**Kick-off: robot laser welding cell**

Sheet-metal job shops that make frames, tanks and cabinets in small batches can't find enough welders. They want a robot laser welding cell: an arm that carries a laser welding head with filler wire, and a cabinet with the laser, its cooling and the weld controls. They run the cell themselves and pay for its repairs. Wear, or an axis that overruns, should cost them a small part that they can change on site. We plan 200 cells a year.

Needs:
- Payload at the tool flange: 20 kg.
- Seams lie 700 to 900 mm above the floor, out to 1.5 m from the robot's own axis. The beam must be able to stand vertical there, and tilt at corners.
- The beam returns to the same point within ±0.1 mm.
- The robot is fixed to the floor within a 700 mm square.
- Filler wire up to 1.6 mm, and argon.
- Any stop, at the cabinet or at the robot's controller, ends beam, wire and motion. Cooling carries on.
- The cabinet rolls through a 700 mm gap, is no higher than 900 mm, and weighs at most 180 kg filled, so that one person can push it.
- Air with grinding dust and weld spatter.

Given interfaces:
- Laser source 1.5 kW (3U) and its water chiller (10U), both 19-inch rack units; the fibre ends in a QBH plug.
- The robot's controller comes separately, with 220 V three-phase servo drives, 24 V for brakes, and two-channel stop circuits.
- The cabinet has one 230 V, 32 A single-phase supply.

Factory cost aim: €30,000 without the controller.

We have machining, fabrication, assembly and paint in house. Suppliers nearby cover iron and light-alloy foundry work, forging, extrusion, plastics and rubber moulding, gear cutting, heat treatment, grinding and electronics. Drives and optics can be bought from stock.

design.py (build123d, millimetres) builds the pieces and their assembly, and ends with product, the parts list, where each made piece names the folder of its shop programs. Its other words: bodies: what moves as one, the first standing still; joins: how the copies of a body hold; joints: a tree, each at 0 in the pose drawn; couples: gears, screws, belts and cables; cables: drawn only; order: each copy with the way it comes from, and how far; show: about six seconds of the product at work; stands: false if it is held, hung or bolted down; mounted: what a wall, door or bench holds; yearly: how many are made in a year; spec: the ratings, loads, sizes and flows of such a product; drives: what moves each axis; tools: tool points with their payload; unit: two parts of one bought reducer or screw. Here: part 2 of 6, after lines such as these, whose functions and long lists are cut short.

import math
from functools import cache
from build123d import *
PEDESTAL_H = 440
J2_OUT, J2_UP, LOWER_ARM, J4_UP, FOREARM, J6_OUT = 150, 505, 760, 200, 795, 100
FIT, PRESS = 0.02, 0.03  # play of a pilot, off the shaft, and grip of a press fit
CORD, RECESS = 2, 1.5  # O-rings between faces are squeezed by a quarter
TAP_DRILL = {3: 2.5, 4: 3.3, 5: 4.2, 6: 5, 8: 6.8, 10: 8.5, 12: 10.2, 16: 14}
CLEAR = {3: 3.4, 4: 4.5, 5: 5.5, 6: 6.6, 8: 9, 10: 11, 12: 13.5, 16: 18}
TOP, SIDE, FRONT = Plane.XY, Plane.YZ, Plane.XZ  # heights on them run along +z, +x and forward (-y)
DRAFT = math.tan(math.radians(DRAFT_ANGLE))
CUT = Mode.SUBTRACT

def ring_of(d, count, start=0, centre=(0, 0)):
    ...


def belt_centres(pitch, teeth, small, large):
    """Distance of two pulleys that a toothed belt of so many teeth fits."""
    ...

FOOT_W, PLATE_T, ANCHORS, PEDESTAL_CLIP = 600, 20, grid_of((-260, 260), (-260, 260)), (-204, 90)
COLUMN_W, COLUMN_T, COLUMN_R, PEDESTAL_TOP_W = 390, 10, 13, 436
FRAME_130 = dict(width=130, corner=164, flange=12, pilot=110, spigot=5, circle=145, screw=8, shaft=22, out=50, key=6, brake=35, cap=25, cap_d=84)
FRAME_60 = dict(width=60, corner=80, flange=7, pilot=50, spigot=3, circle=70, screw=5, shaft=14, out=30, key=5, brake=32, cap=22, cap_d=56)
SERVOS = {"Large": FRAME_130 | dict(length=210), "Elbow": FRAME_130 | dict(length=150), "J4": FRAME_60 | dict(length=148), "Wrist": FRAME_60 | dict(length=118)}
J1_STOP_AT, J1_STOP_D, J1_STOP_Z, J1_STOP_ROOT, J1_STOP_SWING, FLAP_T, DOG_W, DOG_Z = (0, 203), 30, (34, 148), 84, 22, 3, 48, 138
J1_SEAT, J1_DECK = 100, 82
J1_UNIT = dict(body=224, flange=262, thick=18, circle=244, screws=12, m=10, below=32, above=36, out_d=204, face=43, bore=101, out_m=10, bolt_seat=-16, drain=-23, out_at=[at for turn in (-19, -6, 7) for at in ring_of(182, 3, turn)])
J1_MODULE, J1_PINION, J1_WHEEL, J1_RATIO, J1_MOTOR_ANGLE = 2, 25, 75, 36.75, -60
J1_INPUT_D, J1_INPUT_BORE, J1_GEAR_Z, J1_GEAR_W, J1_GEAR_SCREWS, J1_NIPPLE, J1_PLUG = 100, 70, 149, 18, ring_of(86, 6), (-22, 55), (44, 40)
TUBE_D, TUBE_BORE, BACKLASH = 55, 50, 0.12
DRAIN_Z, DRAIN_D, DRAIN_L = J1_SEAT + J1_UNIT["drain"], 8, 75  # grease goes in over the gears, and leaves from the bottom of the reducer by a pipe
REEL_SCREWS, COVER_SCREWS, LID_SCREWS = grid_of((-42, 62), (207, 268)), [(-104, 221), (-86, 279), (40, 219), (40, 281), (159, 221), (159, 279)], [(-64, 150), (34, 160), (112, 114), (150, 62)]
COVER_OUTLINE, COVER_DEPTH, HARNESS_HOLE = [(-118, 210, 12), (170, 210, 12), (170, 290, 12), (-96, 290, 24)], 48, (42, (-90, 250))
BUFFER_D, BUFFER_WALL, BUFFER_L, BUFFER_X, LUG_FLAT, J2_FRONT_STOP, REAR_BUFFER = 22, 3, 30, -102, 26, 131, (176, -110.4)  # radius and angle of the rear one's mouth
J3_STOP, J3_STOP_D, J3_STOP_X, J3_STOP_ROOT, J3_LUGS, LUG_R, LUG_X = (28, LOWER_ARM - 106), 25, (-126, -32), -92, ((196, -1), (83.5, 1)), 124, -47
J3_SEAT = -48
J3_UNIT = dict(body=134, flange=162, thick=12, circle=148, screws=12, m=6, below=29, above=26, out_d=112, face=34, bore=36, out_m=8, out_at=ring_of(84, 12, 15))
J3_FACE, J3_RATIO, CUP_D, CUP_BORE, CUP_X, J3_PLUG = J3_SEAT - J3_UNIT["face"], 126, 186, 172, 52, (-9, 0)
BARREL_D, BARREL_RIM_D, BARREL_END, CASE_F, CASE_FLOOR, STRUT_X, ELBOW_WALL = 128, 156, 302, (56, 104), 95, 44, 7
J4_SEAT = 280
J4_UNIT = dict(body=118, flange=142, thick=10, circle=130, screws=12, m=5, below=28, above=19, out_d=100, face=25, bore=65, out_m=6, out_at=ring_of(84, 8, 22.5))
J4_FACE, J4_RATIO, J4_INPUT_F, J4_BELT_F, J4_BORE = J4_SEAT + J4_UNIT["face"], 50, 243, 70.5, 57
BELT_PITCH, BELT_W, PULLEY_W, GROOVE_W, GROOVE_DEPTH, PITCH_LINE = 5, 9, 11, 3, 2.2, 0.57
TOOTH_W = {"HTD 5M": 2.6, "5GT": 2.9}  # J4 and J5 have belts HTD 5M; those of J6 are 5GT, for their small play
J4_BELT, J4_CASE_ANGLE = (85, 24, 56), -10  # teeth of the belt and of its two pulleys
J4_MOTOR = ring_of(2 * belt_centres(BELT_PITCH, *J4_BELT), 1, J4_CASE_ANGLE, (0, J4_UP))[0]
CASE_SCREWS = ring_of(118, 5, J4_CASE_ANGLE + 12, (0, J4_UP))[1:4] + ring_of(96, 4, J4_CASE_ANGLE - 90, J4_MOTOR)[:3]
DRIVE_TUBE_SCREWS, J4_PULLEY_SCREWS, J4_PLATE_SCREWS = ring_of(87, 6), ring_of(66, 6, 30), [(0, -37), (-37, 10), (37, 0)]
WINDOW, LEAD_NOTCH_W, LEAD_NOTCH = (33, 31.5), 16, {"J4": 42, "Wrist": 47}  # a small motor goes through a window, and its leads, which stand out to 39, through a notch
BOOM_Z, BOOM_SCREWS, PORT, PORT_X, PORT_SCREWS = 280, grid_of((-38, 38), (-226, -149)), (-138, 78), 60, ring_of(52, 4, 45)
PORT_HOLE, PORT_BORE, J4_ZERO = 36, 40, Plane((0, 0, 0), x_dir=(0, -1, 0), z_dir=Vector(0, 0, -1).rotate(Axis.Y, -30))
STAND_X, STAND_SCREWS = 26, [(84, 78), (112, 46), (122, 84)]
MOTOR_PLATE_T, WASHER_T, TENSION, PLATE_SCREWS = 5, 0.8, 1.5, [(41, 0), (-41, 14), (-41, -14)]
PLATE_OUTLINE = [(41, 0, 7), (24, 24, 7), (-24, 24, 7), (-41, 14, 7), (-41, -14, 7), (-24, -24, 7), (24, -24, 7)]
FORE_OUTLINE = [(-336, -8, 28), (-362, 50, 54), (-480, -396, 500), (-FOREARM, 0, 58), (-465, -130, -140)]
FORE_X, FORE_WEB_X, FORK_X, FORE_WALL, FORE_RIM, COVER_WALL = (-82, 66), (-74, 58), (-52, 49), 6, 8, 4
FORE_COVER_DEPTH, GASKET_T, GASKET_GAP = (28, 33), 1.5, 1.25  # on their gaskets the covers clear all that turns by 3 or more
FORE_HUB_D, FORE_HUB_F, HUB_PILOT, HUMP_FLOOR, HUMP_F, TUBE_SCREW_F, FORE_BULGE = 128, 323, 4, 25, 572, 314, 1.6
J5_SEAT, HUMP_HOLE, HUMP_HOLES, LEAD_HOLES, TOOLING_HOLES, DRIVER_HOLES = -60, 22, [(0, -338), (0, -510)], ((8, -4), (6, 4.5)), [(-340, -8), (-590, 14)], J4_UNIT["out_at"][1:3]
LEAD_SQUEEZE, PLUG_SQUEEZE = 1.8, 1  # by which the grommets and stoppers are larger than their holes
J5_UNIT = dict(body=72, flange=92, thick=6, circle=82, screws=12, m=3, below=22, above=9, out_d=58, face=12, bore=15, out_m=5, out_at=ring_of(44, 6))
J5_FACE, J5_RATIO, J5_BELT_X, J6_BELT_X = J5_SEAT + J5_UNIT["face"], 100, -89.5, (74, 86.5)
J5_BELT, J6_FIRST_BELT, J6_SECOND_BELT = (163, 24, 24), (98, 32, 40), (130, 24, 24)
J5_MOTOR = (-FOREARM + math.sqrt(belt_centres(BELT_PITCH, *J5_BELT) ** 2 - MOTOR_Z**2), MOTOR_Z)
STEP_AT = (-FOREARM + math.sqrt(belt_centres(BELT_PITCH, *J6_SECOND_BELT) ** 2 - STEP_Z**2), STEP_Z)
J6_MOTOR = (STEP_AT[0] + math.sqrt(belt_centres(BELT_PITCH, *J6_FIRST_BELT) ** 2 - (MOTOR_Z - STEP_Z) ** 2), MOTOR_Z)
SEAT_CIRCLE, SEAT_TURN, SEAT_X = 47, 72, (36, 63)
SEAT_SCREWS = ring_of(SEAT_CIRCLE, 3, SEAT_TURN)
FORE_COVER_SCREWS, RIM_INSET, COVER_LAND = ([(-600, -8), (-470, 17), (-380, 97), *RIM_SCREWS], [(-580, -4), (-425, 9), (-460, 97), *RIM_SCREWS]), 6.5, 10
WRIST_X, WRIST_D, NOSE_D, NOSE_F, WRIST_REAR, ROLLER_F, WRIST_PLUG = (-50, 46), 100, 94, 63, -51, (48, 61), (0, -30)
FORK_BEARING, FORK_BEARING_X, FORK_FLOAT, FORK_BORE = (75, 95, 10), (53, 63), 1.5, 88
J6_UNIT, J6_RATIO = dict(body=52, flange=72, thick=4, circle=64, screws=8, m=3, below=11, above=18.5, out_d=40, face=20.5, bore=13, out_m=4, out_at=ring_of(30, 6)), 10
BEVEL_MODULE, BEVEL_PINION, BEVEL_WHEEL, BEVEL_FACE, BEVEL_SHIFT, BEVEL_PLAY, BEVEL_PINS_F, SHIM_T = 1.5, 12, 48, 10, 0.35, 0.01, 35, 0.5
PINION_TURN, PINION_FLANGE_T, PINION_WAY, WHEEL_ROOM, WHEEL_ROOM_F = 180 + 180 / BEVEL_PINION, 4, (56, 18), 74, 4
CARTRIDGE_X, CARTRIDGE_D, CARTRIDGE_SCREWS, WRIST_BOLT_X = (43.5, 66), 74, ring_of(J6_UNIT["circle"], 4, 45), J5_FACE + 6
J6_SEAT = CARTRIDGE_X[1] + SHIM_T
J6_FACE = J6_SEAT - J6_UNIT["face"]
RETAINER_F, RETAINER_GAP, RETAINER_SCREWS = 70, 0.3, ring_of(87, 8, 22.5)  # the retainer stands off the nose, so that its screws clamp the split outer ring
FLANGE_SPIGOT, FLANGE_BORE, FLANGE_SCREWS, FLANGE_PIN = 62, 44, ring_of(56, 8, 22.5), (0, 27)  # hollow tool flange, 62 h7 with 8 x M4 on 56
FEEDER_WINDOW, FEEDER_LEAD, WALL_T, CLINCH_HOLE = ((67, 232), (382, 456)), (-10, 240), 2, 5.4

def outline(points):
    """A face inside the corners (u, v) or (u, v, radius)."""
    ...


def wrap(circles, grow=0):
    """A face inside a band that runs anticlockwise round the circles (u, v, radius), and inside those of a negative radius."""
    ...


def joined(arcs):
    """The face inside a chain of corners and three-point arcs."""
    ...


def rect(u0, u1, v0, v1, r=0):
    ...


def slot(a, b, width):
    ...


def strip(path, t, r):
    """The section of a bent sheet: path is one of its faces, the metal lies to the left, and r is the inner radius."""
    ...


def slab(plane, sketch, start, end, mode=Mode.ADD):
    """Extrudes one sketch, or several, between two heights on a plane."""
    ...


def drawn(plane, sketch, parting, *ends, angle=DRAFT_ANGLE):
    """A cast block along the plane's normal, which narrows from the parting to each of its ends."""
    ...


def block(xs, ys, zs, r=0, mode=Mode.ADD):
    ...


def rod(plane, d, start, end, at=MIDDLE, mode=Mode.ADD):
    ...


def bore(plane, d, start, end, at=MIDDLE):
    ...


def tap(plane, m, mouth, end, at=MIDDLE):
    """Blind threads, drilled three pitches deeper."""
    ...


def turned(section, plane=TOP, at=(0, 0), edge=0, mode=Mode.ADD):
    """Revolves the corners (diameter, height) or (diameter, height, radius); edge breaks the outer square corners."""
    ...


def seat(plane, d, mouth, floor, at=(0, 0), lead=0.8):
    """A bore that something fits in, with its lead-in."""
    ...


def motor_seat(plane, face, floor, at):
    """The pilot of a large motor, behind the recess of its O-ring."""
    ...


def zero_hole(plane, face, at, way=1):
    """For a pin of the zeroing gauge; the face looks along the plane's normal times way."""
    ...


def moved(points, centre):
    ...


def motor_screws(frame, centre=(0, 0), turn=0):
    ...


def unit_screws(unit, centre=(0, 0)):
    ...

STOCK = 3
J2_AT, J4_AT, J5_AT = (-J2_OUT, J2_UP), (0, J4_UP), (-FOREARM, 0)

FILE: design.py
def motor_window(motor, size, turn):
    """With the notch for the leads, turned from +x."""
    notch = Rot(0, 0, turn) * rect(0, LEAD_NOTCH[size], -LEAD_NOTCH_W / 2, LEAD_NOTCH_W / 2, 5)
    return Pos(*motor) * (rect(-WINDOW[0], WINDOW[0], -WINDOW[1], WINDOW[1], 9) + notch).face()


def belt_case(grow=0):
    return wrap([(*J4_AT, 66), (*J4_MOTOR, 52)], grow)


def strut(grow=0):
    return wrap([(0, 0, 86), (-84, 140, 20), (-230, 150, 24)], grow)


@cache
def elbow_skin():
    with BuildPart() as skin:
        slab(FRONT, belt_case(), CASE_F[0] - STOCK, CASE_F[1])
        fillet(skin.faces().sort_by(Axis.Y)[0].edges(), 5)
        with BuildPart() as web:
            add(drawn(SIDE, strut(0.6), 0, -STRUT_X, STRUT_X))
            fillet(web.faces().filter_by(Axis.X).edges(), 14)
        turned([(0, CASE_F[1] - 5), (BARREL_D, CASE_F[1] - 5), (BARREL_D, 240, 12), (BARREL_RIM_D, 262, 8), (BARREL_RIM_D, BARREL_END, 2), (0, BARREL_END)], FRONT, J4_AT)
        turned([(0, J3_SEAT - STOCK), (CUP_D - 12, J3_SEAT - STOCK), (CUP_D, J3_SEAT + 6, 6), (CUP_D + 2 * CUP_X * DRAFT, 0), (CUP_D, CUP_X, 3), (0, CUP_X)], SIDE)
        turned([(0, 0), (97, 0), (96, 20), (66, PORT_X + 2, 2), (0, PORT_X + 2)], SIDE, PORT)  # boss of the cable port
        for _, y in BOOM_SCREWS[:2]:
            add(drawn(SIDE, rect(y - 11, y + 11, J4_UP + 20, BOOM_Z + STOCK), 0, -50, 50))  # pads of the boom
        add(drawn(SIDE, wrap([(40, 40, 44), (112, 46, 15), (122, 84, 15)], 0.5), 0, STAND_X + STOCK))  # lug of the feeder stand
        for angle, way in J3_LUGS:  # the J3 stop meets their radial faces
            add(drawn(SIDE, Rot(0, 0, angle) * outline([(70, -0.7 * way), (LUG_R, -0.7 * way, 3), (LUG_R, 18 * way, 10), (88, 48 * way), (60, 40 * way)]), 0, LUG_X))
    return skin.part


@cache
def elbow_room():
    with BuildPart() as room:
        slab(SIDE, strut(-ELBOW_WALL), -STRUT_X + ELBOW_WALL, STRUT_X - ELBOW_WALL)
        fillet(room.faces().filter_by(Axis.X).edges(), 8)
        rod(SIDE, CUP_D - 2, -60, 60, mode=CUT)
        rod(FRONT, BARREL_D - 1, 0, 244, [J4_AT], CUT)
        rod(FRONT, BARREL_RIM_D, 244, 320, [J4_AT], CUT)
        block((-60, 60), (-CASE_F[1] - 8, 0), (112, 300), mode=CUT)
        rod(SIDE, PORT_BORE, -80, 100, [PORT])
        turned([(0, -80), (J3_UNIT["body"] - 6, -80), (J3_UNIT["body"] - 6, J3_SEAT + 27), (104, J3_SEAT + 27), (104, STOCK), (CUP_BORE, STOCK, 2), (CUP_BORE + 2, 100), (0, 100)], SIDE)
        turned([(0, 60), (86, 60), (86, 113), (BARREL_D - 2 * ELBOW_WALL, 117, 6), (J4_UNIT["body"] - 6, 244), (J4_UNIT["body"] - 6, J4_SEAT + STOCK), (J4_UNIT["flange"] - 3, J4_SEAT + STOCK),
                (J4_UNIT["flange"] - 3, 340), (0, 340)], FRONT, J4_AT)
        slab(FRONT, wrap([(*J4_AT, 52), (*J4_MOTOR, 44)]), 0, CASE_FLOOR - 2)
        slab(FRONT, motor_window(J4_MOTOR, "J4", -90), 60, 130)
    return room.part


def make_elbow():
    frame = FRAME_130
    with BuildPart() as elbow:
        add(elbow_skin())
        add(elbow_room(), mode=CUT)
        # J3
        bore(SIDE, CUP_D + 2, J3_SEAT - 5, J3_SEAT)
        seat(SIDE, J3_UNIT["body"], J3_SEAT, J3_SEAT + J3_UNIT["below"] + 1)
        tap(SIDE, J3_UNIT["m"], J3_SEAT, J3_SEAT + 15, unit_screws(J3_UNIT))
        bore(SIDE, frame["corner"] + 2, 0, STOCK + 2)
        motor_seat(SIDE, 0, J3_SEAT, (0, 0))
        tap(SIDE, 8, 0, -15, motor_screws(frame))
        bore(TOP, 6, -CUP_D / 2 - 2, 10 - CUP_D / 2, [J3_PLUG])  # grease out
        bore(TOP, TAP_DRILL[6], -CUP_D / 2, -50, [J3_PLUG])
        zero_hole(FRONT, -CUP_D / 2, (-25, 0), -1)
        # J4
        zero_hole(Plane(Pos(0, 0, J4_UP) * J4_ZERO.location), BARREL_RIM_D / 2, (J4_SEAT - 8, 0))
        bore(FRONT, J4_UNIT["flange"] + 3, BARREL_END + 1, J4_SEAT, [J4_AT])
        seat(FRONT, J4_UNIT["body"], J4_SEAT, J4_SEAT - J4_UNIT["below"] - 2, J4_AT)
        tap(FRONT, J4_UNIT["m"], J4_SEAT, J4_SEAT - 11, unit_screws(J4_UNIT, J4_AT))
        slab(FRONT, belt_case(2), CASE_F[0] - 20, CASE_F[0], CUT)
        seat(FRONT, 95 - PRESS, CASE_FLOOR - 2, CASE_FLOOR + 10, J4_AT)  # bearing 6815
        bore(FRONT, 87, CASE_FLOOR - 3, CASE_FLOOR, [J4_MOTOR])
        bore(FRONT, 4, CASE_FLOOR, CASE_F[1] + 1, moved([(u, -v) for u, v in J4_PLATE_SCREWS], J4_MOTOR))
        tap(FRONT, 4, CASE_F[0], CASE_F[0] + 9, CASE_SCREWS)
        # pads
        block((-60, 60), (-240, -135), (BOOM_Z, BOOM_Z + 5), mode=CUT)
        tap(TOP, 8, BOOM_Z, BOOM_Z - 14, BOOM_SCREWS)
        bore(SIDE, 70, PORT_X, PORT_X + 3, [PORT])
        tap(SIDE, 4, PORT_X, PORT_X - 8, moved(PORT_SCREWS, PORT))
        slab(SIDE, stand_seat(), STAND_X, STAND_X + 5, CUT)
        tap(SIDE, 8, STAND_X, STAND_X - 16, STAND_SCREWS)
    return elbow.part


def stand_seat():
    return wrap([(*STAND_SCREWS[0], 17), (*STAND_SCREWS[1], 20), (*STAND_SCREWS[2], 20), (80, 110, 17)])


def fork_window(grow=0):
    middle, width = sum(FORK_X) / 2, FORK_X[1] - FORK_X[0]
    return slot((middle, -950), (middle, -HUMP_F - width / 2), width + 2 * grow)


@cache
def rim_screws(side):
    """The places of a forearm cover's screws, on a line inside the outline."""
    line = wrap(FORE_OUTLINE, -RIM_INSET).outer_wire()
    spots = [line.distance_to_with_closest_points(Vector(*at))[1] for at in FORE_COVER_SCREWS[side]]
    return [(round(p.X, 1), round(p.Y, 1)) for p in spots]


@cache
def forearm_skin():
    with BuildPart() as skin:
        for face, way in zip(FORE_X, (-1, 1)):
            add(drawn(SIDE, wrap(FORE_OUTLINE, FORE_BULGE), 0, face + 2 * way, angle=math.degrees(math.atan(FORE_BULGE / abs(face)))))
        slab(FRONT, outline([(FORK_X[0], -80), (FORK_X[1], -80), (FORK_X[1], HUMP_FLOOR, 3), (FORK_X[0], HUMP_FLOOR, 3)]), FORE_HUB_F, 900, CUT)  # channel under the hump
        slab(TOP, fork_window(), -80, 120, CUT)
        turned([(0, J4_FACE - HUB_PILOT - 2), (FORE_HUB_D, J4_FACE - HUB_PILOT - 2, 2), (FORE_HUB_D, FORE_HUB_F, 5), (0, FORE_HUB_F)], FRONT)
        with BuildPart() as shelf:  # for a hose clamp, over the J4 joint
            slab(SIDE, outline([(-258, 99, 5), (-258, 84, 5), (-306, 84, 4), (-314, 62), (-345, 92), (-345, 99)]), FORE_X[0] + 2, -14)
    return skin.part


@cache
def forearm_room():
    rim = wrap(FORE_OUTLINE, -FORE_RIM)
    with BuildPart() as room:
        slab(SIDE, wrap(FORE_OUTLINE, -FORE_WALL), FORE_WEB_X[0] + 7, FORE_WEB_X[1] - 6)  # the motors' room in the hump
        block((-100, 100), (-HUMP_F - 25, -FORE_HUB_F), (HUMP_FLOOR + FORE_WALL, 120), mode=Mode.INTERSECT)
        slab(TOP, fork_window(FORE_WALL), 0, 120, CUT)
        for side, way in ((0, -1), (1, 1)):
            with BuildPart() as pocket:
                slab(SIDE, rim, FORE_WEB_X[side] + 2 * way, FORE_X[side] + 30 * way)
                if side:
                    rod(SIDE, FORK_BEARING[1] + 11, FORK_X[1], FORE_X[1] + 2, [J5_AT], CUT)
                else:
                    slab(SIDE, rim & Pos(-HUMP_F - 234, 0) * rect(-200, 200, -100, 120), FORK_X[0] - 7, FORE_X[0])
                    rod(SIDE, 104, FORK_X[0], J5_SEAT - STOCK, [J5_AT], CUT)
                rod(SIDE, 14, 0, FORE_X[side] + 2 * way, rim_screws(side), CUT)
        slab(SIDE, motor_window(J5_MOTOR, "Wrist", 180), FORE_X[0], -40)
        slab(SIDE, motor_window(J6_MOTOR, "Wrist", 0), 40, FORE_X[1])
        slab(SIDE, slot(*moved([(-1.5, 0), (1.5, 0)], STEP_AT), 34), 40, FORE_X[1])
        rod(SIDE, J5_UNIT["body"] - 6, FORE_X[0], 0, [J5_AT])
        rod(SIDE, FORK_BORE - 6, 0, FORE_X[1] + 5, [J5_AT])
        rod(FRONT, TUBE_D - 6, 280, FORE_HUB_F + 1)
    return room.part


def plate_seat(motor, way):
    return Pos(*motor) * Rot(0, 0, 90 + 90 * way) * wrap(PLATE_OUTLINE, 2)


def make_forearm():
    with BuildPart() as forearm:
        add(forearm_skin())
        add(forearm_room(), mode=CUT)
        for side, way, motor in ((0, -1, J5_MOTOR), (1, 1, J6_MOTOR)):
            slab(SIDE, wrap(FORE_OUTLINE, 1), FORE_X[side], FORE_X[side] + 5 * way, CUT)
            tap(SIDE, 4, FORE_X[side], FORE_X[side] - 11 * way, rim_screws(side))
            slab(SIDE, plate_seat(motor, way), FORE_WEB_X[side], FORE_X[side], CUT)
            bore(SIDE, 4, FORE_WEB_X[side], FORE_WEB_X[side] - 10 * way, moved([(-way * u, v) for u, v in PLATE_SCREWS], motor))
        bore(SIDE, 63, FORE_WEB_X[1], FORE_X[1], [STEP_AT])
        bore(SIDE, 4, FORE_WEB_X[1], FORK_X[1] - 1, moved(SEAT_SCREWS, STEP_AT))
        bore(SIDE, 8, *FORE_X, TOOLING_HOLES)  # for the fitted bolts of the fixture
        # both seats of the fork are finished in line, from the right
        bore(SIDE, J5_UNIT["flange"] + 1, FORE_X[0], J5_SEAT, [J5_AT])
        seat(SIDE, J5_UNIT["body"], J5_SEAT, FORK_X[0] + 1, J5_AT, 0.5)
        bore(SIDE, J5_UNIT["m"], J5_SEAT, FORK_X[0] + 1, unit_screws(J5_UNIT, J5_AT))
        bore(SIDE, FORK_BORE, FORK_X[1] - 1, FORE_X[1], [J5_AT])
        seat(SIDE, FORK_BEARING[1] + FIT, FORE_X[1], FORK_BEARING_X[0] - FORK_FLOAT, J5_AT, 0.5)  # bearing 6815
        zero_hole(TOP, 59, (J5_SEAT + 3, -FOREARM))
        # hub
        zero_hole(J4_ZERO, FORE_HUB_D / 2, (J4_FACE + 6, 0))
        bore(FRONT, FORE_HUB_D + 2, J4_FACE - HUB_PILOT - 3, J4_FACE - HUB_PILOT)
        seat(FRONT, J4_UNIT["out_d"], J4_FACE - HUB_PILOT, J4_FACE, lead=0.5)
        bore(FRONT, TUBE_D + 0.1, J4_FACE, FORE_HUB_F + 1)
        bore(FRONT, CLEAR[6], J4_FACE, FORE_HUB_F, J4_UNIT["out_at"])
        bore(FRONT, 11, HUMP_F - 12, HUMP_F + 12, DRIVER_HOLES)
        bore(TOP, HUMP_HOLE, HUMP_FLOOR, HUMP_FLOOR + FORE_WALL, HUMP_HOLES)  # ways of the motors' leads
        bore(TOP, 5, -FORE_HUB_D / 2 - 1, -TUBE_D / 2 + 1, [(0, -TUBE_SCREW_F)])
        turned([(0, -FORE_HUB_D / 2 - 1), (6.5, -FORE_HUB_D / 2 - 1), (6.5, -44), (0, -42)], TOP, (0, -TUBE_SCREW_F), mode=CUT)
    return forearm.part


def cover_skin(face, depth, edge):
    """A cast cover lies with its joint face on z = 0."""
    with BuildPart() as skin:
        extrude(Pos(0, 0, -2) * face, amount=depth + 2, taper=2)
        fillet(skin.faces().sort_by(Axis.Z)[-1].edges(), edge)
    return skin.part


def cover_room(face, depth, edge, screws, boss):
    with BuildPart() as room:
        add(cover_skin(face, depth - COVER_WALL, edge - COVER_WALL))
        with Locations([(*at, depth / 2 - 2) for at in screws]):
            Cone(boss / 2, boss / 2 + 1.2, depth, mode=CUT)
    return room.part


def cover_of(name):
    """Skin, room, screw places and screw size of a cast cover."""
    if name == "turret":
        points, depth, edge, m, boss = [(-u, v, r) for u, v, r in COVER_OUTLINE], COVER_DEPTH, 9, 5, 20
        face, inner, screws = outline(points), offset(outline(points), -COVER_WALL).face(), [(-u, v) for u, v in COVER_SCREWS]
    else:
        side = name == "right"
        depth, edge, m, boss, circles = FORE_COVER_DEPTH[side], 16, 4, 13, FORE_OUTLINE if side else [(-u, v, r) for u, v, r in FORE_OUTLINE[::-1]]
        face, inner, screws = wrap(circles), wrap(circles, -COVER_WALL), [(u if side else -u, v) for u, v in rim_screws(side)]
    return cover_skin(face, depth, edge), cover_room(inner, depth, edge, screws, boss), screws, m


def cast_cover(name):
    skin, room, screws, m = cover_of(name)
    with BuildPart() as cover:
        add(skin)
        add(room, mode=CUT)
        block((-900, 900), (-400, 400), (-5, 0), mode=CUT)
        bore(TOP, CLEAR[m], 0, 60, screws)
        bore(TOP, 2 * m - 0.5, COVER_LAND, 60, screws)
        if name == "turret":
            bore(TOP, HARNESS_HOLE[0], 30, 60, HARNESS_HOLE[1:])  # the harness leaves here for the lower arm
    return cover.part


def make_left_cover():
    return cast_cover("left")


def make_right_cover():
    return cast_cover("right")


def cover_gasket(side):
    with BuildPart() as gasket:
        slab(TOP, wrap(FORE_OUTLINE) - wrap(FORE_OUTLINE, -FORE_RIM), 0, GASKET_T)
        rod(TOP, 2 * RIM_INSET - 1, 0, GASKET_T, rim_screws(side))
        bore(TOP, CLEAR[4], 0, GASKET_T, rim_screws(side))
    return gasket.part


def make_left_gasket():
    return cover_gasket(0)


def make_right_gasket():
    return cover_gasket(1)


def make_turret_cover():
    return cast_cover("turret")


@cache
def wrist_skin():
    with BuildPart() as skin:
        turned([(0, WRIST_X[0] - 2), (WRIST_D, WRIST_X[0] - 2, 4), (WRIST_D, WRIST_X[1] + 2, 4), (0, WRIST_X[1] + 2)], SIDE)
        turned([(0, WRIST_REAR - 2), (74, WRIST_REAR - 2, 2), (NOSE_D - 4, -20, 20), (NOSE_D - 4, 30, 10), (NOSE_D, 40, 10), (NOSE_D, NOSE_F + 2), (0, NOSE_F + 2)], FRONT)
    return skin.part


@cache
def wrist_room():
    with BuildPart() as room:
        turned([(0, -80), (56, -80), (56, -32, 6), (WHEEL_ROOM - 4, -12, 10), (WHEEL_ROOM - 4, 90), (0, 90)], FRONT)
    return room.part


def make_wrist_housing():
    with BuildPart() as wrist:
        add(wrist_skin())
        add(wrist_room(), mode=CUT)
        bore(SIDE, 104, WRIST_X[0], WRIST_X[0] - 5)
        bore(SIDE, 104, WRIST_X[1], WRIST_X[1] + 5)
        bore(SIDE, J5_UNIT["out_d"], WRIST_X[0], J5_FACE)
        bore(SIDE, CLEAR[5], WRIST_X[0], 0, J5_UNIT["out_at"])
        bore(SIDE, 11, WRIST_BOLT_X, WRIST_X[1], J5_UNIT["out_at"])  # the driver comes by the way of the pinion
        seat(SIDE, CARTRIDGE_D, WRIST_X[1], CARTRIDGE_X[0], lead=0.5)
        bore(SIDE, PINION_WAY[0], WRIST_X[1], PINION_WAY[1])
        tap(SIDE, 4, CARTRIDGE_X[0], CARTRIDGE_X[0] - 9.5, CARTRIDGE_SCREWS)
        bore(TOP, 6, -WRIST_D / 2 - 1, -20)  # grease goes in behind the wheel, and through the mesh to the plug
        bore(TOP, 6, WRIST_D / 2, 20, [WRIST_PLUG])
        bore(FRONT, 100, NOSE_F, NOSE_F + 5)
        seat(FRONT, 80, NOSE_F, ROLLER_F[0] - SHIM_T, lead=0.5)  # crossed roller bearing 50 x 80 x 13
        bore(FRONT, WHEEL_ROOM, WHEEL_ROOM_F, ROLLER_F[0])
        tap(FRONT, 3, NOSE_F, NOSE_F - 8, RETAINER_SCREWS)
        bore(FRONT, 80, WRIST_REAR, WRIST_REAR - 5)
        seat(FRONT, 62, WRIST_REAR, WRIST_REAR + 8, lead=0.5)  # shaft seal 50 x 62 x 7
        zero_hole(TOP, WRIST_D / 2, (WRIST_X[0] + 8, 0))
        zero_hole(TOP, NOSE_D / 2, (0, 4 - ROLLER_F[0]))
    return wrist.part


def gear_outline(module, teeth):
    """Involute teeth of 20 degrees; one is centred on +x."""
    r, pressure = module * teeth / 2, math.radians(20)
    base = r * math.cos(pressure)
    involute = lambda rho: math.tan(math.acos(base / rho)) - math.acos(base / rho)
    half = lambda rho: (math.pi * module / 2 - BACKLASH) / (2 * r) + involute(r) - involute(rho)
    polar = lambda rho, t: Vector(rho * math.cos(t), rho * math.sin(t))
    flank, arcs = (max(base, r - 0.9 * module), r + 0.1 * module, r + module), []
    for k in range(teeth):
        t, step = k * math.tau / teeth, math.tau / teeth
        arcs += [[polar(rho, t - half(rho)) for rho in flank], [polar(rho, t + half(rho)) for rho in flank[::-1]],
                 [polar(flank[0], t + half(flank[0])), polar(r - 1.25 * module, t + step / 2), polar(flank[0], t + step - half(flank[0]))]]
    return joined(arcs)


def keyway(shaft, width, start, end):
    """DIN 6885, on +x."""
    block((0, shaft / 2 + width * 0.46), (-width / 2, width / 2), (start, end), mode=CUT)


def make_centre_gear():
    with BuildPart() as gear:
        slab(TOP, gear_outline(J1_MODULE, J1_WHEEL), 0, J1_GEAR_W)
        turned([(0, -3), (J1_INPUT_BORE - FIT, -3), (J1_INPUT_BORE - FIT, 0), (0, 0)])
        turned([(0, -3), (60, -3), (60, J1_GEAR_W - 8), (70, J1_GEAR_W - 8), (70, J1_GEAR_W - 0.5), (71, J1_GEAR_W), (0, J1_GEAR_W)], mode=CUT)  # shaft seal 55 x 70 x 8
        bore(TOP, CLEAR[5], 0, J1_GEAR_W, J1_GEAR_SCREWS)
        bore(TOP, 9.5, J1_GEAR_W - 6, J1_GEAR_W, J1_GEAR_SCREWS)
    return gear.part


def make_pinion():
    with BuildPart() as pinion:
        slab(TOP, gear_outline(J1_MODULE, J1_PINION), 0, 20)
        turned([(0, 20), (40, 20), (40, 34), (0, 34)], edge=0)
        bore(TOP, FRAME_130["shaft"], 0, 34)
        keyway(FRAME_130["shaft"], FRAME_130["key"], 0, 34)
        bore(SIDE, 6, 10, 21, [(0, 27)])
    return pinion.part


def make_j1_tube():
    with BuildPart() as tube:
        land = TUBE_D + 1.08  # pressed into the turret
        turned([(TUBE_BORE, -135), (TUBE_D - 1.6, -135), (TUBE_D, -132), (TUBE_D, -29), (land, -27), (land, 0), (62, 0), (62, 3), (TUBE_BORE, 3)], edge=0.5)
    return tube.part


def make_j4_tube():
    with BuildPart() as tube:
        turned([(TUBE_BORE, CASE_F[0] - 6), (TUBE_D, CASE_F[0] - 6), (TUBE_D, FORE_HUB_F), (TUBE_BORE, FORE_HUB_F)], edge=0.8)
    return tube.part


def make_drive_tube():
    end, shoulder = J4_BELT_F + PULLEY_W / 2, CASE_FLOOR + 10
    with BuildPart() as tube:
        turned([(J4_BORE, end), (75 - FIT, end), (75 - FIT, CASE_FLOOR - 1), (75, CASE_FLOOR), (75, shoulder), (80, shoulder), (80, shoulder + 6, 0), (66, shoulder + 6), (66, J4_INPUT_F - 6), (96, J4_INPUT_F - 6, 0), (96, J4_INPUT_F),
                (64 - FIT, J4_INPUT_F), (64 - FIT, J4_INPUT_F + 3), (J4_BORE, J4_INPUT_F + 3)], edge=0.5)
        bore(TOP, CLEAR[4], J4_INPUT_F - 6, J4_INPUT_F, DRIVE_TUBE_SCREWS)
        tap(TOP, 4, end, end + 10, J4_PULLEY_SCREWS)
    return tube.part


def pulley_d(teeth):
    return round(teeth * BELT_PITCH / math.pi - 2 * PITCH_LINE, 2)


def grooves(teeth, start, end, turn=0):
    """The first is centred on +x, or turned from there."""
    r = pulley_d(teeth) / 2
    groove = slot((r - GROOVE_DEPTH + GROOVE_W / 2, 0), (r + 1, 0), GROOVE_W)
    slab(TOP, [Rot(0, 0, turn + 360 * k / teeth) * groove for k in range(teeth)], start, end, CUT)


def make_j4_pulley():
    """Its teeth are centred on z = 0, and its hub clamps the bearing."""
    d, half, hub = pulley_d(J4_BELT[2]), PULLEY_W / 2, CASE_FLOOR - J4_BELT_F
    with BuildPart() as pulley:
        turned([(J4_BORE, -half), (d, -half), (d, half), (80, half), (80, hub), (75, hub), (75, half), (J4_BORE, half)], edge=0.4)
        grooves(J4_BELT[2], -half, half)
        bore(TOP, CLEAR[4], -half, half, J4_PULLEY_SCREWS)
    return pulley.part


def make_step_pulley():
    """Both pulleys of the J6 belts and their shaft in one; z is the forearm's x."""
    large, small, half = pulley_d(J6_FIRST_BELT[2]), pulley_d(J6_SECOND_BELT[1]), PULLEY_W / 2
    low, high = J6_BELT_X
    with BuildPart() as pulley:
        turned([(0, SEAT_X[0]), (11.2, SEAT_X[0]), (12 - FIT, SEAT_X[0] + 0.4), (12 - FIT, SEAT_X[1]), (15, SEAT_X[1]),
                (15, low - half), (large, low - half), (large, low + half), (small, low + half), (small, high + half), (0, high + half)])
        tap(TOP, 5, SEAT_X[0], SEAT_X[0] + 10)
        grooves(J6_FIRST_BELT[2], low - half, low + half)
        grooves(J6_SECOND_BELT[1], high - half, high + half, J6_SECOND_PHASE[0] - J6_FIRST_PHASE[1])
        bore(TOP, 7.5, low - half, low + half, ring_of(SEAT_CIRCLE, 3, SEAT_TURN - J6_FIRST_PHASE[1]))  # for the key
    return pulley.part


def pair_of_seats(start, end, outside, width):
    """For two bearings with a shoulder between them."""
    bore(TOP, outside - 3, start, end)
    seat(TOP, outside, start, start + width, lead=0.4)
    seat(TOP, outside, end, end - width, lead=0.4)


def belt_slots(points, width):
    """A motor or bearing seat slides in them to tension its belt."""
    return [slot((u - TENSION, v), (u + TENSION, v), width) for u, v in points]


def make_bearing_seat():
    with BuildPart() as holder:
        turned([(0, SEAT_X[0]), (32, SEAT_X[0]), (32, FORE_WEB_X[1]), (59, FORE_WEB_X[1]), (59, SEAT_X[1]), (0, SEAT_X[1])], edge=0.5)
        pair_of_seats(*SEAT_X, 24, 6)  # 6901
        slab(TOP, belt_slots(SEAT_SCREWS, CLEAR[4]), FORE_WEB_X[1], SEAT_X[1], CUT)
    return holder.part

def make_cartridge():
    """The wrist's right trunnion; the J6 reducer, with the bevel pinion on it, slides in and out of its bore."""
    (start, end), journal = CARTRIDGE_X, FORK_BEARING[0] + PRESS
    with BuildPart() as cartridge:
        turned([(0, start), (CARTRIDGE_D - FIT, start), (CARTRIDGE_D - FIT, FORK_BEARING_X[0] - 2), (journal, FORK_BEARING_X[0]), (journal, FORK_BEARING_X[1]), (79, FORK_BEARING_X[1]), (79, end), (0, end)], edge=0.5)
        seat(TOP, J6_UNIT["body"], end, start, lead=0.5)
        bore(TOP, CLEAR[4], start, end, CARTRIDGE_SCREWS)
        bore(TOP, 7.5, end - 6, end, CARTRIDGE_SCREWS)
        tap(TOP, J6_UNIT["m"], end, end - 7, unit_screws(J6_UNIT))
    return cartridge.part


def make_retainer():
    with BuildPart() as ring:
        turned([(69, ROLLER_F[1]), (80 - FIT, ROLLER_F[1]), (80 - FIT, NOSE_F + RETAINER_GAP), (NOSE_D, NOSE_F + RETAINER_GAP), (NOSE_D, RETAINER_F), (72, RETAINER_F), (72, RETAINER_F - 8), (69, RETAINER_F - 8)], edge=0.5)
        bore(TOP, CLEAR[3], NOSE_F, RETAINER_F, RETAINER_SCREWS)
    return ring.part


def make_tool_flange():
    rear, shaft = WRIST_REAR - 1, 50 - FIT
    with BuildPart() as flange:
        turned([(FLANGE_BORE, rear), (shaft - 1.4, rear), (shaft, rear + 2), (shaft, ROLLER_F[0]), (50 + PRESS, ROLLER_F[0]), (50 + PRESS, ROLLER_F[1]), (58, ROLLER_F[1]), (58, RETAINER_F + 1), (78, RETAINER_F + 1), (78, J6_OUT - 6),
                (FLANGE_SPIGOT - FIT, J6_OUT - 6), (FLANGE_SPIGOT - FIT, J6_OUT), (FLANGE_BORE, J6_OUT)], edge=0.4)
        tap(TOP, 4, J6_OUT, J6_OUT - 9, FLANGE_SCREWS)
        bore(TOP, 4, J6_OUT, J6_OUT - 8, [FLANGE_PIN])
        bore(FRONT, 4, -30, 30, [(0, BEVEL_PINS_F)])
        zero_hole(FRONT, -39, (0, RETAINER_F + 12), -1)
    return flange.part


def make_motor_plate():
    with BuildPart() as plate:
        slab(TOP, wrap(PLATE_OUTLINE), 0, MOTOR_PLATE_T)
        bore(TOP, FRAME_60["pilot"] + 0.3, 0, MOTOR_PLATE_T)
        bore(TOP, 5, 0, MOTOR_PLATE_T, motor_screws(FRAME_60))
        slab(TOP, belt_slots(PLATE_SCREWS, 5), 0, MOTOR_PLATE_T, CUT)
    return plate.part


def make_j4_motor_plate():
    with BuildPart() as plate:
        rod(TOP, 84, 0, MOTOR_PLATE_T)
        bore(TOP, FRAME_60["pilot"] + 0.3, 0, MOTOR_PLATE_T)
        bore(TOP, 5, 0, MOTOR_PLATE_T, motor_screws(FRAME_60))
        slab(TOP, belt_slots(J4_PLATE_SCREWS, 5), 0, MOTOR_PLATE_T, CUT)
        for u, v in J4_PLATE_SCREWS[1:]:  # these two are open
            block(sorted((u, 1.2 * u)), (v - 2.5, v + 2.5), (0, MOTOR_PLATE_T), mode=CUT)
    return plate.part


def stop_pin(d, foot, tip):
    """Its foot is pressed in; the thread in its tip is for a puller."""
    with BuildPart() as pin:
        turned([(0, foot), (d - 1, foot), (d + 2 * PRESS, foot + 2), (d + 2 * PRESS, tip), (0, tip)], edge=0.5)
        tap(TOP, 8, tip, tip - 12)
    return pin.part


def make_j1_stop():
    return stop_pin(J1_STOP_D, *J1_STOP_Z)


def make_j3_stop():
    return stop_pin(J3_STOP_D, *J3_STOP_X)


def make_j2_buffer():
    room = BUFFER_D - 2 * BUFFER_WALL
    with BuildPart() as cup:
        turned([(CLEAR[5], 0, 0), (BUFFER_D, 0), (BUFFER_D, BUFFER_L), (room, BUFFER_L), (room, BUFFER_WALL), (CLEAR[5], BUFFER_WALL, 0)], edge=0.4)
    return cup.part


def make_stop_flap():
    """Grips the J1 stop and covers its slot."""
    with BuildPart() as flap:
        block((-J1_STOP_SWING - 24, J1_STOP_SWING + 24), (-22, 22), (0, FLAP_T), 12)
        bore(TOP, J1_STOP_D - 0.6, 0, FLAP_T)
    return flap.part


# ---------------------------------------------------------------- bought drive parts
def servo_section(frame, width):
    """The square of a motor's body, with its corners relieved for the screws."""
    a, b = width / 2, frame["circle"] / 2 * math.sqrt(0.5) - frame["screw"] - 0.5
    quarter = [(a, -b, 2), (a, b, 2), (b + 3, b, 2), (b, b + 3, 2)]
    return outline([(u * c - v * s, u * s + v * c, r) for c, s in ((1, 0), (0, 1), (-1, 0), (0, -1)) for u, v, r in quarter])


def make_servo_stator(size):
    """Every part of a motor has the flange's face on z = 0 and the shaft up."""
    m = SERVOS[size]
    rear, half = m["brake"] + m["cap"] - m["length"], m["width"] / 2
    with BuildPart() as stator:
        block((-half, half), (-half, half), (-m["flange"], 0))
        rod(TOP, m["corner"], -m["flange"], 0, mode=Mode.INTERSECT)
        turned([(0, 0), (m["pilot"] - FIT, 0), (m["pilot"] - FIT, m["spigot"]), (0, m["spigot"])], edge=0.5)
        slab(TOP, servo_section(m, m["width"] - 2), -m["flange"], rear)
        with Locations((0, 0, (rear - m["flange"]) / 2)), PolarLocations(half, 4), Locations((0, -half / 3), (0, half / 3)):  # cooling grooves
            Box(4.4, half / 8, -rear - m["flange"] - 12, mode=CUT)
        bore(TOP, CLEAR[m["screw"]], -m["flange"], 0, motor_screws(m))
        bore(TOP, m["shaft"] + 0.2, m["spigot"], rear)
        bore(TOP, 0.52 * m["width"] + 1, -m["flange"] - 8, rear + 8)
    return stator.part


def make_servo_rotor(size):
    m = SERVOS[size]
    rear = m["brake"] + m["cap"] - m["length"]
    with BuildPart() as rotor:
        turned([(0, m["out"]), (m["shaft"] - FIT, m["out"]), (m["shaft"] - FIT, -m["flange"] - 9), (0.52 * m["width"], -m["flange"] - 9), (0.52 * m["width"], rear + 9), (m["shaft"] - FIT, rear + 9),
                (m["shaft"] - FIT, rear - m["brake"] - 4), (0, rear - m["brake"] - 4)], edge=0.5)
        slab(SIDE, slot((0, m["out"] * 0.42), (0, m["out"] - m["key"]), m["key"] - FIT), m["shaft"] / 2 - 2, m["shaft"] / 2 + m["key"] * 0.4)  # key
        bore(TOP, m["key"], m["out"], m["out"] - 14)
    return rotor.part


def make_servo_brake(size):
    m = SERVOS[size]
    end = m["cap"] - m["length"]
    with BuildPart() as brake:
        slab(TOP, servo_section(m, m["width"]), end, end + m["brake"])
        chamfer(brake.faces().sort_by(Axis.Z)[0].edges(), 1)
        bore(TOP, m["shaft"] + 0.2, end, end + m["brake"])
        if m["width"] > 100:  # socket for power and brake
            rod(SIDE, 26, m["width"] / 2 - 1, m["width"] / 2 + 14, [(0, end + m["brake"] / 2)])
        else:  # outlet of the lead
            rod(SIDE, 12, m["width"] / 2 - 2, m["width"] / 2 + 1, [(0, end + m["brake"] / 2)])
    return brake.part


def make_servo_encoder(size):
    m = SERVOS[size]
    end = -m["length"]
    with BuildPart() as encoder:
        turned([(0, end), (m["cap_d"] - 4, end, 4), (m["cap_d"], end + m["cap"]), (m["shaft"] + 1, end + m["cap"]), (m["shaft"] + 1, end + m["cap"] - 5), (0, end + m["cap"] - 5)])
        if m["width"] > 100:  # signal socket
            rod(SIDE, 18, m["cap_d"] / 2 - 6, m["cap_d"] / 2 + 16, [(0, end + 13)])
        else:  # the small motors have leads of 300 with keyed plugs, which are mated outside the window before the motor slides in
            rod(SIDE, 10, m["cap_d"] / 2 - 6, m["width"] / 2 + 1, [(0, end + 13)])
    return encoder.part


def make_reducer_case(u, turned_round=False):
    """Every part of a reducer has the seat of the flange on z = 0 and the output up; one that is turned round is screwed on from below."""
    flange, back = (-u["thick"], 0) if turned_round else (0, u["thick"]), u["out_d"] - 2 if "bolt_seat" in u else u["bore"] + 1
    with BuildPart() as case:
        turned([(back, -u["below"]), (u["body"] - FIT, -u["below"]), (u["body"] - FIT, flange[0]), (u["flange"], flange[0]), (u["flange"], flange[1]), (u["body"] - FIT, flange[1]),
                (u["body"] - FIT, u["above"]), (u["out_d"] + 0.4, u["above"]), (u["out_d"] + 0.4, 5 - u["below"]), (back, 5 - u["below"])], edge=0.8)
        bore(TOP, CLEAR[u["m"]], *flange, unit_screws(u))
        if u["body"] > 130:  # groove of the O-ring
            turned([(u["body"] - 4.6, -10), (u["body"] + 1, -10), (u["body"] + 1, -6), (u["body"] - 4.6, -6)], mode=CUT)
        if "drain" in u:
            bore(SIDE, 6, -u["body"] / 2, 1 - u["out_d"] / 2, [(0, u["drain"])])
    return case.part


def make_reducer_output(u):
    with BuildPart() as output:
        turned([(u["bore"], 5.2 - u["below"]), (u["out_d"] - FIT, 5.2 - u["below"]), (u["out_d"] - FIT, u["face"]), (u["bore"], u["face"])], edge=0.5)
        if "bolt_seat" in u:  # the through-bolt type
            bore(TOP, CLEAR[u["out_m"]], u["face"], u["bolt_seat"], u["out_at"])
            bore(TOP, 17.5, u["bolt_seat"], -u["below"], u["out_at"])
        else:
            bore(TOP, u["out_m"], u["face"], u["face"] - 2.4 * u["out_m"], u["out_at"])
    return output.part


def make_j1_input():
    top = J1_GEAR_Z - J1_SEAT
    with BuildPart() as shaft:
        turned([(J1_INPUT_BORE, -J1_UNIT["below"]), (J1_INPUT_D, -J1_UNIT["below"]), (J1_INPUT_D, top), (J1_INPUT_BORE, top)], edge=0.5)
        bore(TOP, 5, top, top - 12, J1_GEAR_SCREWS)
    return shaft.part


def make_input_gear():
    """Comes with a cycloidal reducer and sits on the motor's shaft; its teeth are not drawn."""
    m = FRAME_130
    with BuildPart() as gear:
        turned([(m["shaft"], 14), (34.5, 14), (34.5, m["out"] + 16), (11, m["out"] + 16), (11, m["out"] + 10), (CLEAR[6], m["out"] + 10), (CLEAR[6], m["out"]), (m["shaft"], m["out"])], edge=0.5)
        keyway(m["shaft"], m["key"], 14, m["out"])
    return gear.part


def make_j4_input():
    end = J4_INPUT_F - J4_SEAT
    with BuildPart() as shaft:
        turned([(J4_BORE, end + 3), (64, end + 3), (64, end), (96, end), (96, end + 8), (J4_UNIT["bore"] - 0.4, end + 8), (J4_UNIT["bore"] - 0.4, J4_UNIT["face"] - 1), (J4_BORE, J4_UNIT["face"] - 1)])
        bore(TOP, 4, end, end + 8, DRIVE_TUBE_SCREWS)
    return shaft.part


def make_j5_input():
    end = J5_BELT_X - J5_SEAT - 14.5
    with BuildPart() as shaft:
        turned([(0, end), (14 - FIT, end), (14 - FIT, J5_UNIT["face"] - 1), (0, J5_UNIT["face"] - 1)], edge=0.5)
        slab(SIDE, slot((0, end + 4), (0, end + 16), 5 - FIT), 5, 9)  # key
    return shaft.part


def make_j6_input():
    end = J6_SEAT - J6_BELT_X[1] - PULLEY_W / 2 - 1
    with BuildPart() as shaft:
        turned([(0, end), (12 - FIT, end), (12 - FIT, J6_UNIT["face"] - 6), (0, J6_UNIT["face"] - 6)], edge=0.5)
        slab(SIDE, slot((0, end + 3), (0, end + 11), 4 - FIT), 4, 7.5)  # key
    return shaft.part


def set_screw_z(hub):
    return (PULLEY_W / 2 + 5) * hub


def make_stock_pulley(teeth, shaft, flanges=2, hub=True):
    """With its teeth centred on z = 0, its hub up, and a set screw over the key; on one with a single flange the belt slides on over the hub."""
    d, half = pulley_d(teeth), PULLEY_W / 2
    with BuildPart() as pulley:
        rod(TOP, d, -half, half)
        grooves(teeth, -half, half)
        for way in (-1, 1)[:flanges]:
            rod(TOP, d + 6, way * half, way * (half + 1))
        if hub:
            rod(TOP, 28, half, half + 9)
        bore(TOP, shaft, -half - 1, half + 9)
        keyway(shaft, shaft // 3 + (shaft > 12), -half - 1, half + 9)
        bore(SIDE, 4, 0, 28, [(0, set_screw_z(hub))])
    return pulley.part


def belt_path(belt):
    """Pitch radii, lean of the runs and their length; the small pulley is at the origin and the large one on +x."""
    r1, r2, c = belt[1] * BELT_PITCH / math.tau, belt[2] * BELT_PITCH / math.tau, belt_centres(BELT_PITCH, *belt)
    lean = math.asin((r2 - r1) / c)
    return r1, r2, c, lean, c * math.cos(lean)


def belt_phase(belt, small, large):
    """The directions in which a tooth of the belt lies on each pulley, and that of the line between them."""
    r1, r2, c, lean, run = belt_path(belt)
    line = math.degrees(math.atan2(large[1] - small[1], large[0] - small[0]))
    return line + 180, line + 180 / belt[2] * (belt[0] % 2), line


J4_PHASE, J5_PHASE = belt_phase(J4_BELT, J4_MOTOR, J4_AT), belt_phase(J5_BELT, J5_MOTOR, J5_AT)
J6_FIRST_PHASE, J6_SECOND_PHASE = belt_phase(J6_FIRST_BELT, J6_MOTOR, STEP_AT), belt_phase(J6_SECOND_BELT, STEP_AT, J5_AT)


def make_belt(belt, profile="HTD 5M"):
    r1, r2, c, lean, run = belt_path(belt)
    root = TOOTH_W[profile] / 2

    def point(s, inward):  # s along the pitch line, anticlockwise from the far side of the small pulley
        side, s = math.copysign(1, s), abs(s)
        wrapped, t = r1 * (math.pi / 2 - lean), math.pi / 2 - lean
        if s < wrapped:
            u, v = -(r1 - inward) * math.cos(s / r1), (r1 - inward) * math.sin(s / r1)
        elif s < wrapped + run:
            u, v = -(r1 - inward) * math.cos(t) + (s - wrapped) * math.cos(lean), (r1 - inward) * math.sin(t) + (s - wrapped) * math.sin(lean)
        else:
            t += (s - wrapped - run) / r2
            u, v = c - (r2 - inward) * math.cos(t), (r2 - inward) * math.sin(t)
        return u, -side * v

    length, tooth = belt[0] * BELT_PITCH, ((-root, PITCH_LINE), (-0.8, PITCH_LINE + 1.8), (0.8, PITCH_LINE + 1.8), (root, PITCH_LINE))
    inside = [point((k * BELT_PITCH + s + length / 2) % length - length / 2, depth) for k in range(belt[0]) for s, depth in tooth]
    with BuildPart() as band:
        slab(TOP, Face(wrap([(0, 0, r1), (c, 0, r2)], 1.2).outer_wire(), [Wire.make_polygon(inside)]), -BELT_W / 2, BELT_W / 2)
    return band.part


def bevel_teeth(teeth, mate, shift):
    """Bevel teeth about +z, with the cone's apex at the origin and one tooth on +x; gives the corners of the root cone."""
    m, cone, pressure = BEVEL_MODULE, math.atan2(teeth, mate), math.radians(20)
    slant, r = m * math.hypot(teeth, mate) / 2, m * teeth / 2 / math.cos(cone)
    base, toe, root, tip = r * math.cos(pressure), 1 - BEVEL_FACE / slant, (shift - 1.25) * m, (shift + 0.95) * m
    involute = lambda rho: math.tan(math.acos(min(base / rho, 1))) - math.acos(min(base / rho, 1))
    half = lambda rho: (m * (math.pi / 2 + 2 * shift * math.tan(pressure)) - BEVEL_PLAY / 2) / (2 * r) + involute(r) - involute(rho)
    place = lambda t, h, k: Vector(slant * math.sin(cone) + h * math.cos(cone), t, slant * math.cos(cone) - h * math.sin(cone)) * k
    low = max(base, r + root)
    radii = [r + root - 0.3 * m, *(low + (r + tip - low) * (k / 5) ** 1.5 for k in range(6))]

    def section(k):
        left, right = ([place(side * rho * math.sin(half(rho)), rho * math.cos(half(rho)) - r, k) for rho in radii] for side in (1, -1))
        return Wire([Edge.make_line(*left[:2]), Edge.make_spline(left[1:]), Edge.make_line(left[-1], right[-1]), Edge.make_spline(right[:0:-1]), Edge.make_line(*right[1::-1]), Edge.make_line(right[0], left[0])])

    tooth = Solid.make_loft([section(1), section(toe)], ruled=True)
    with PolarLocations(0, teeth):
        add(tooth)
    return [(2 * place(0, root, k).X, place(0, root, k).Z) for k in (toe - 0.01, 1.01)]


def make_bevel_wheel():
    with BuildPart() as wheel:
        toe, heel = bevel_teeth(BEVEL_WHEEL, BEVEL_PINION, -BEVEL_SHIFT)
        turned([(50, toe[1]), toe, heel, (heel[0], heel[1] + 5), (58, heel[1] + 8), (58, ROLLER_F[0]), (50, ROLLER_F[0])])
        bore(FRONT, 4 - PRESS, -40, 40, [(0, BEVEL_PINS_F)])
    return wheel.part


def make_bevel_pinion():
    """Its flange is screwed to the output of the J6 reducer."""
    back, pilot, flange = J6_FACE - PINION_FLANGE_T, J6_UNIT["bore"] - FIT, J6_UNIT["out_d"]
    with BuildPart() as pinion:
        toe, heel = bevel_teeth(BEVEL_PINION, BEVEL_WHEEL, BEVEL_SHIFT)
        turned([(0, toe[1]), toe, heel, (heel[0], back - 4), (20, back - 2), (20, back), (flange, back), (flange, J6_FACE), (pilot, J6_FACE), (pilot, J6_FACE + 4), (0, J6_FACE + 4)], edge=0.4)
        bore(TOP, CLEAR[J6_UNIT["out_m"]], back, J6_FACE, J6_UNIT["out_at"])
    return pinion.part


def make_pinion_shim():
    with BuildPart() as shim:
        add(make_ring(J6_UNIT["body"] + 0.2, J6_UNIT["flange"], SHIM_T))
        bore(TOP, CLEAR[J6_UNIT["m"]], 0, SHIM_T, unit_screws(J6_UNIT))
    return shim.part


def make_inner_ring(d, outside, width):
    with BuildPart() as ring:
        turned([(d, 0), (d + 0.32 * (outside - d), 0), (d + 0.32 * (outside - d), width), (d, width)], edge=0.3)
    return ring.part


def make_outer_ring(d, outside, width):
    """With the balls and their seals."""
    land, race = d + 0.32 * (outside - d) + 0.06, outside - 0.32 * (outside - d)
    with BuildPart() as ring:
        turned([(land, 0.3), (race, 0.3), (race, 0), (outside, 0), (outside, width), (race, width), (race, width - 0.3), (land, width - 0.3)], edge=0.3)
    return ring.part


def make_shaft_seal(d, outside, width):
    """Its open side, on z = 0, faces the grease; case and lip are drawn as sold, tight in the bore and on the shaft."""
    with BuildPart() as seal:
        turned([(outside + 0.25, 0), (outside + 0.25, width), (d + 2, width), (d - 0.5, 2), (d + 3, 1), (d + 4, width - 1.5), (outside - 3, width - 1.5), (outside - 3, 0)])
    return seal.part


def make_o_ring(unit):
    with BuildPart() as ring:
        Torus(unit["body"] / 2 - 0.8, 1.5)
    return ring.part


def make_face_ring(d, cord=CORD):
    with BuildPart() as ring:
        Torus((d + cord) / 2, cord / 2)
    return ring.part


def make_grommet(hole, panel, d):
    """The panel's face is on z = 0, and the panel below it."""
    rim = hole + (4 if hole > 20 else 2.5)
    with BuildPart() as grommet:
        turned([(d, 2), (rim, 2, 0.8), (rim, 0), (hole, 0), (hole, -panel), (rim, -panel), (rim, -panel - 2, 0.8), (d, -panel - 2)])
    return grommet.part


def make_lead_grommet():
    """Pressed in from below, it seals the two leads of a wrist motor, and grips them against the twist of J4."""
    with BuildPart() as grommet:
        turned([(0, 2), (HUMP_HOLE - 1, 2), (HUMP_HOLE + LEAD_SQUEEZE, -1), (HUMP_HOLE + LEAD_SQUEEZE, -FORE_WALL), (HUMP_HOLE + 4, -FORE_WALL), (HUMP_HOLE + 4, -FORE_WALL - 2, 0.8), (0, -FORE_WALL - 2)])
        for d, x in LEAD_HOLES:
            bore(TOP, d, -FORE_WALL - 2, 2, [(x, 0)])
    return grommet.part


def make_hole_plug(d):
    with BuildPart() as plug:
        turned([(0, -8), (d - 0.6, -8), (d + PLUG_SQUEEZE, -6), (d + PLUG_SQUEEZE, 0), (0, 0)])
    return plug.part


def make_drain_pipe():
    with BuildPart() as pipe:
        turned([(0, -7), (6, -7), (6, 0), (DRAIN_D, 0), (DRAIN_D, DRAIN_L - 1), (0, DRAIN_L - 1)])
        slab(TOP, outline(ring_of(11.5, 6)), DRAIN_L - 10, DRAIN_L)
        bore(TOP, 4, -7, DRAIN_L)
        bore(TOP, 6, DRAIN_L - 8, DRAIN_L)
    return pipe.part


def make_cable_bush():
    with BuildPart() as bush:
        turned([(42, -14), (TUBE_BORE - 1, -14), (TUBE_BORE + 0.4, -11), (TUBE_BORE + 0.4, 0), (60, 0), (60, 4), (42, 4, 2)])
    return bush.part


def make_clinch_nut():
    with BuildPart() as nut:
        turned([(4, -0.9), (CLINCH_HOLE, -0.9), (CLINCH_HOLE, 0), (7.9, 0), (7.9, 2), (4, 2)])
    return nut.part


def make_weld_stud():
    with BuildPart() as stud:
        turned([(0, 0), (13, 0), (13, 1), (5, 1), (5, 12), (0, 12)])
    return stud.part


def make_ring(d, outside, width):
    with BuildPart() as ring:
        rod(TOP, outside, 0, width)
        if d:
            bore(TOP, d, 0, width)
    return ring.part


def make_grease_nipple():
    with BuildPart() as nipple:
        turned([(0, -5.5), (6, -5.5), (6, 0), (4.5, 0), (4.5, 5.5), (6.5, 7.5, 1), (4, 10), (0, 10)])
        slab(TOP, outline(ring_of(8.1, 6)), 0, 3)
    return nipple.part


SOCKET_HEADS = {3: (5.5, 2.5), 4: (7, 3), 5: (8.5, 4), 6: (10, 5), 8: (13, 6), 10: (16, 8), 12: (18, 10), 16: (24, 14)}
BUTTON_HEADS = {3: (5.7, 2), 4: (7.6, 2.5), 5: (9.5, 3), 6: (10.5, 4)}


@cache
def make_screw(standard, m, length):
    with BuildPart() as screw:
        shank = [(0, -length), (m - 0.8, -length), (m, 0.4 - length), (m, 0)]
        if standard == "ISO4762":
            (head, key), height = SOCKET_HEADS[m], m
            turned([*shank, (head, 0), (head, 0.9 * m), (head - 0.2 * m, m), (0, m)])
        elif standard == "ISO7380":
            (head, key), height = BUTTON_HEADS[m], 0.55 * m
            turned([*shank, (head, 0), (head, 0.1 * m), (0.8 * head, 0.4 * m), (key + 1, height), (0, height)])
        else:
            key, height = m / 2, 0
            turned([*shank, (0, 0)])
        slab(TOP, outline(ring_of(key / math.cos(math.pi / 6), 6)), height, height - 0.45 * m, CUT)
    return screw.part


def make_nut(m, across, height):
    with BuildPart() as nut:
        slab(TOP, outline(ring_of(across / math.cos(math.pi / 6), 6)), 0, height)
        bore(TOP, m, 0, height)
    return nut.part


# ---------------------------------------------------------------- pedestal, lids and plates
def make_pedestal_foot():
    half = FOOT_W / 2
    with BuildPart() as foot:
        block((-half, half), (-half, half), (0, PLATE_T), 30)
        bore(TOP, 22, 0, PLATE_T, ANCHORS)
        bore(TOP, 120, 0, PLATE_T)  # drains the column
    return foot.part


def make_pedestal_wall():
    half = COLUMN_W / 2
    with BuildPart() as wall:
        slab(TOP, strip([(-half, 0), (-half, -half), (half, -half), (half, 0)], COLUMN_T, COLUMN_R), PLATE_T, PEDESTAL_H - PLATE_T)
    return wall.part
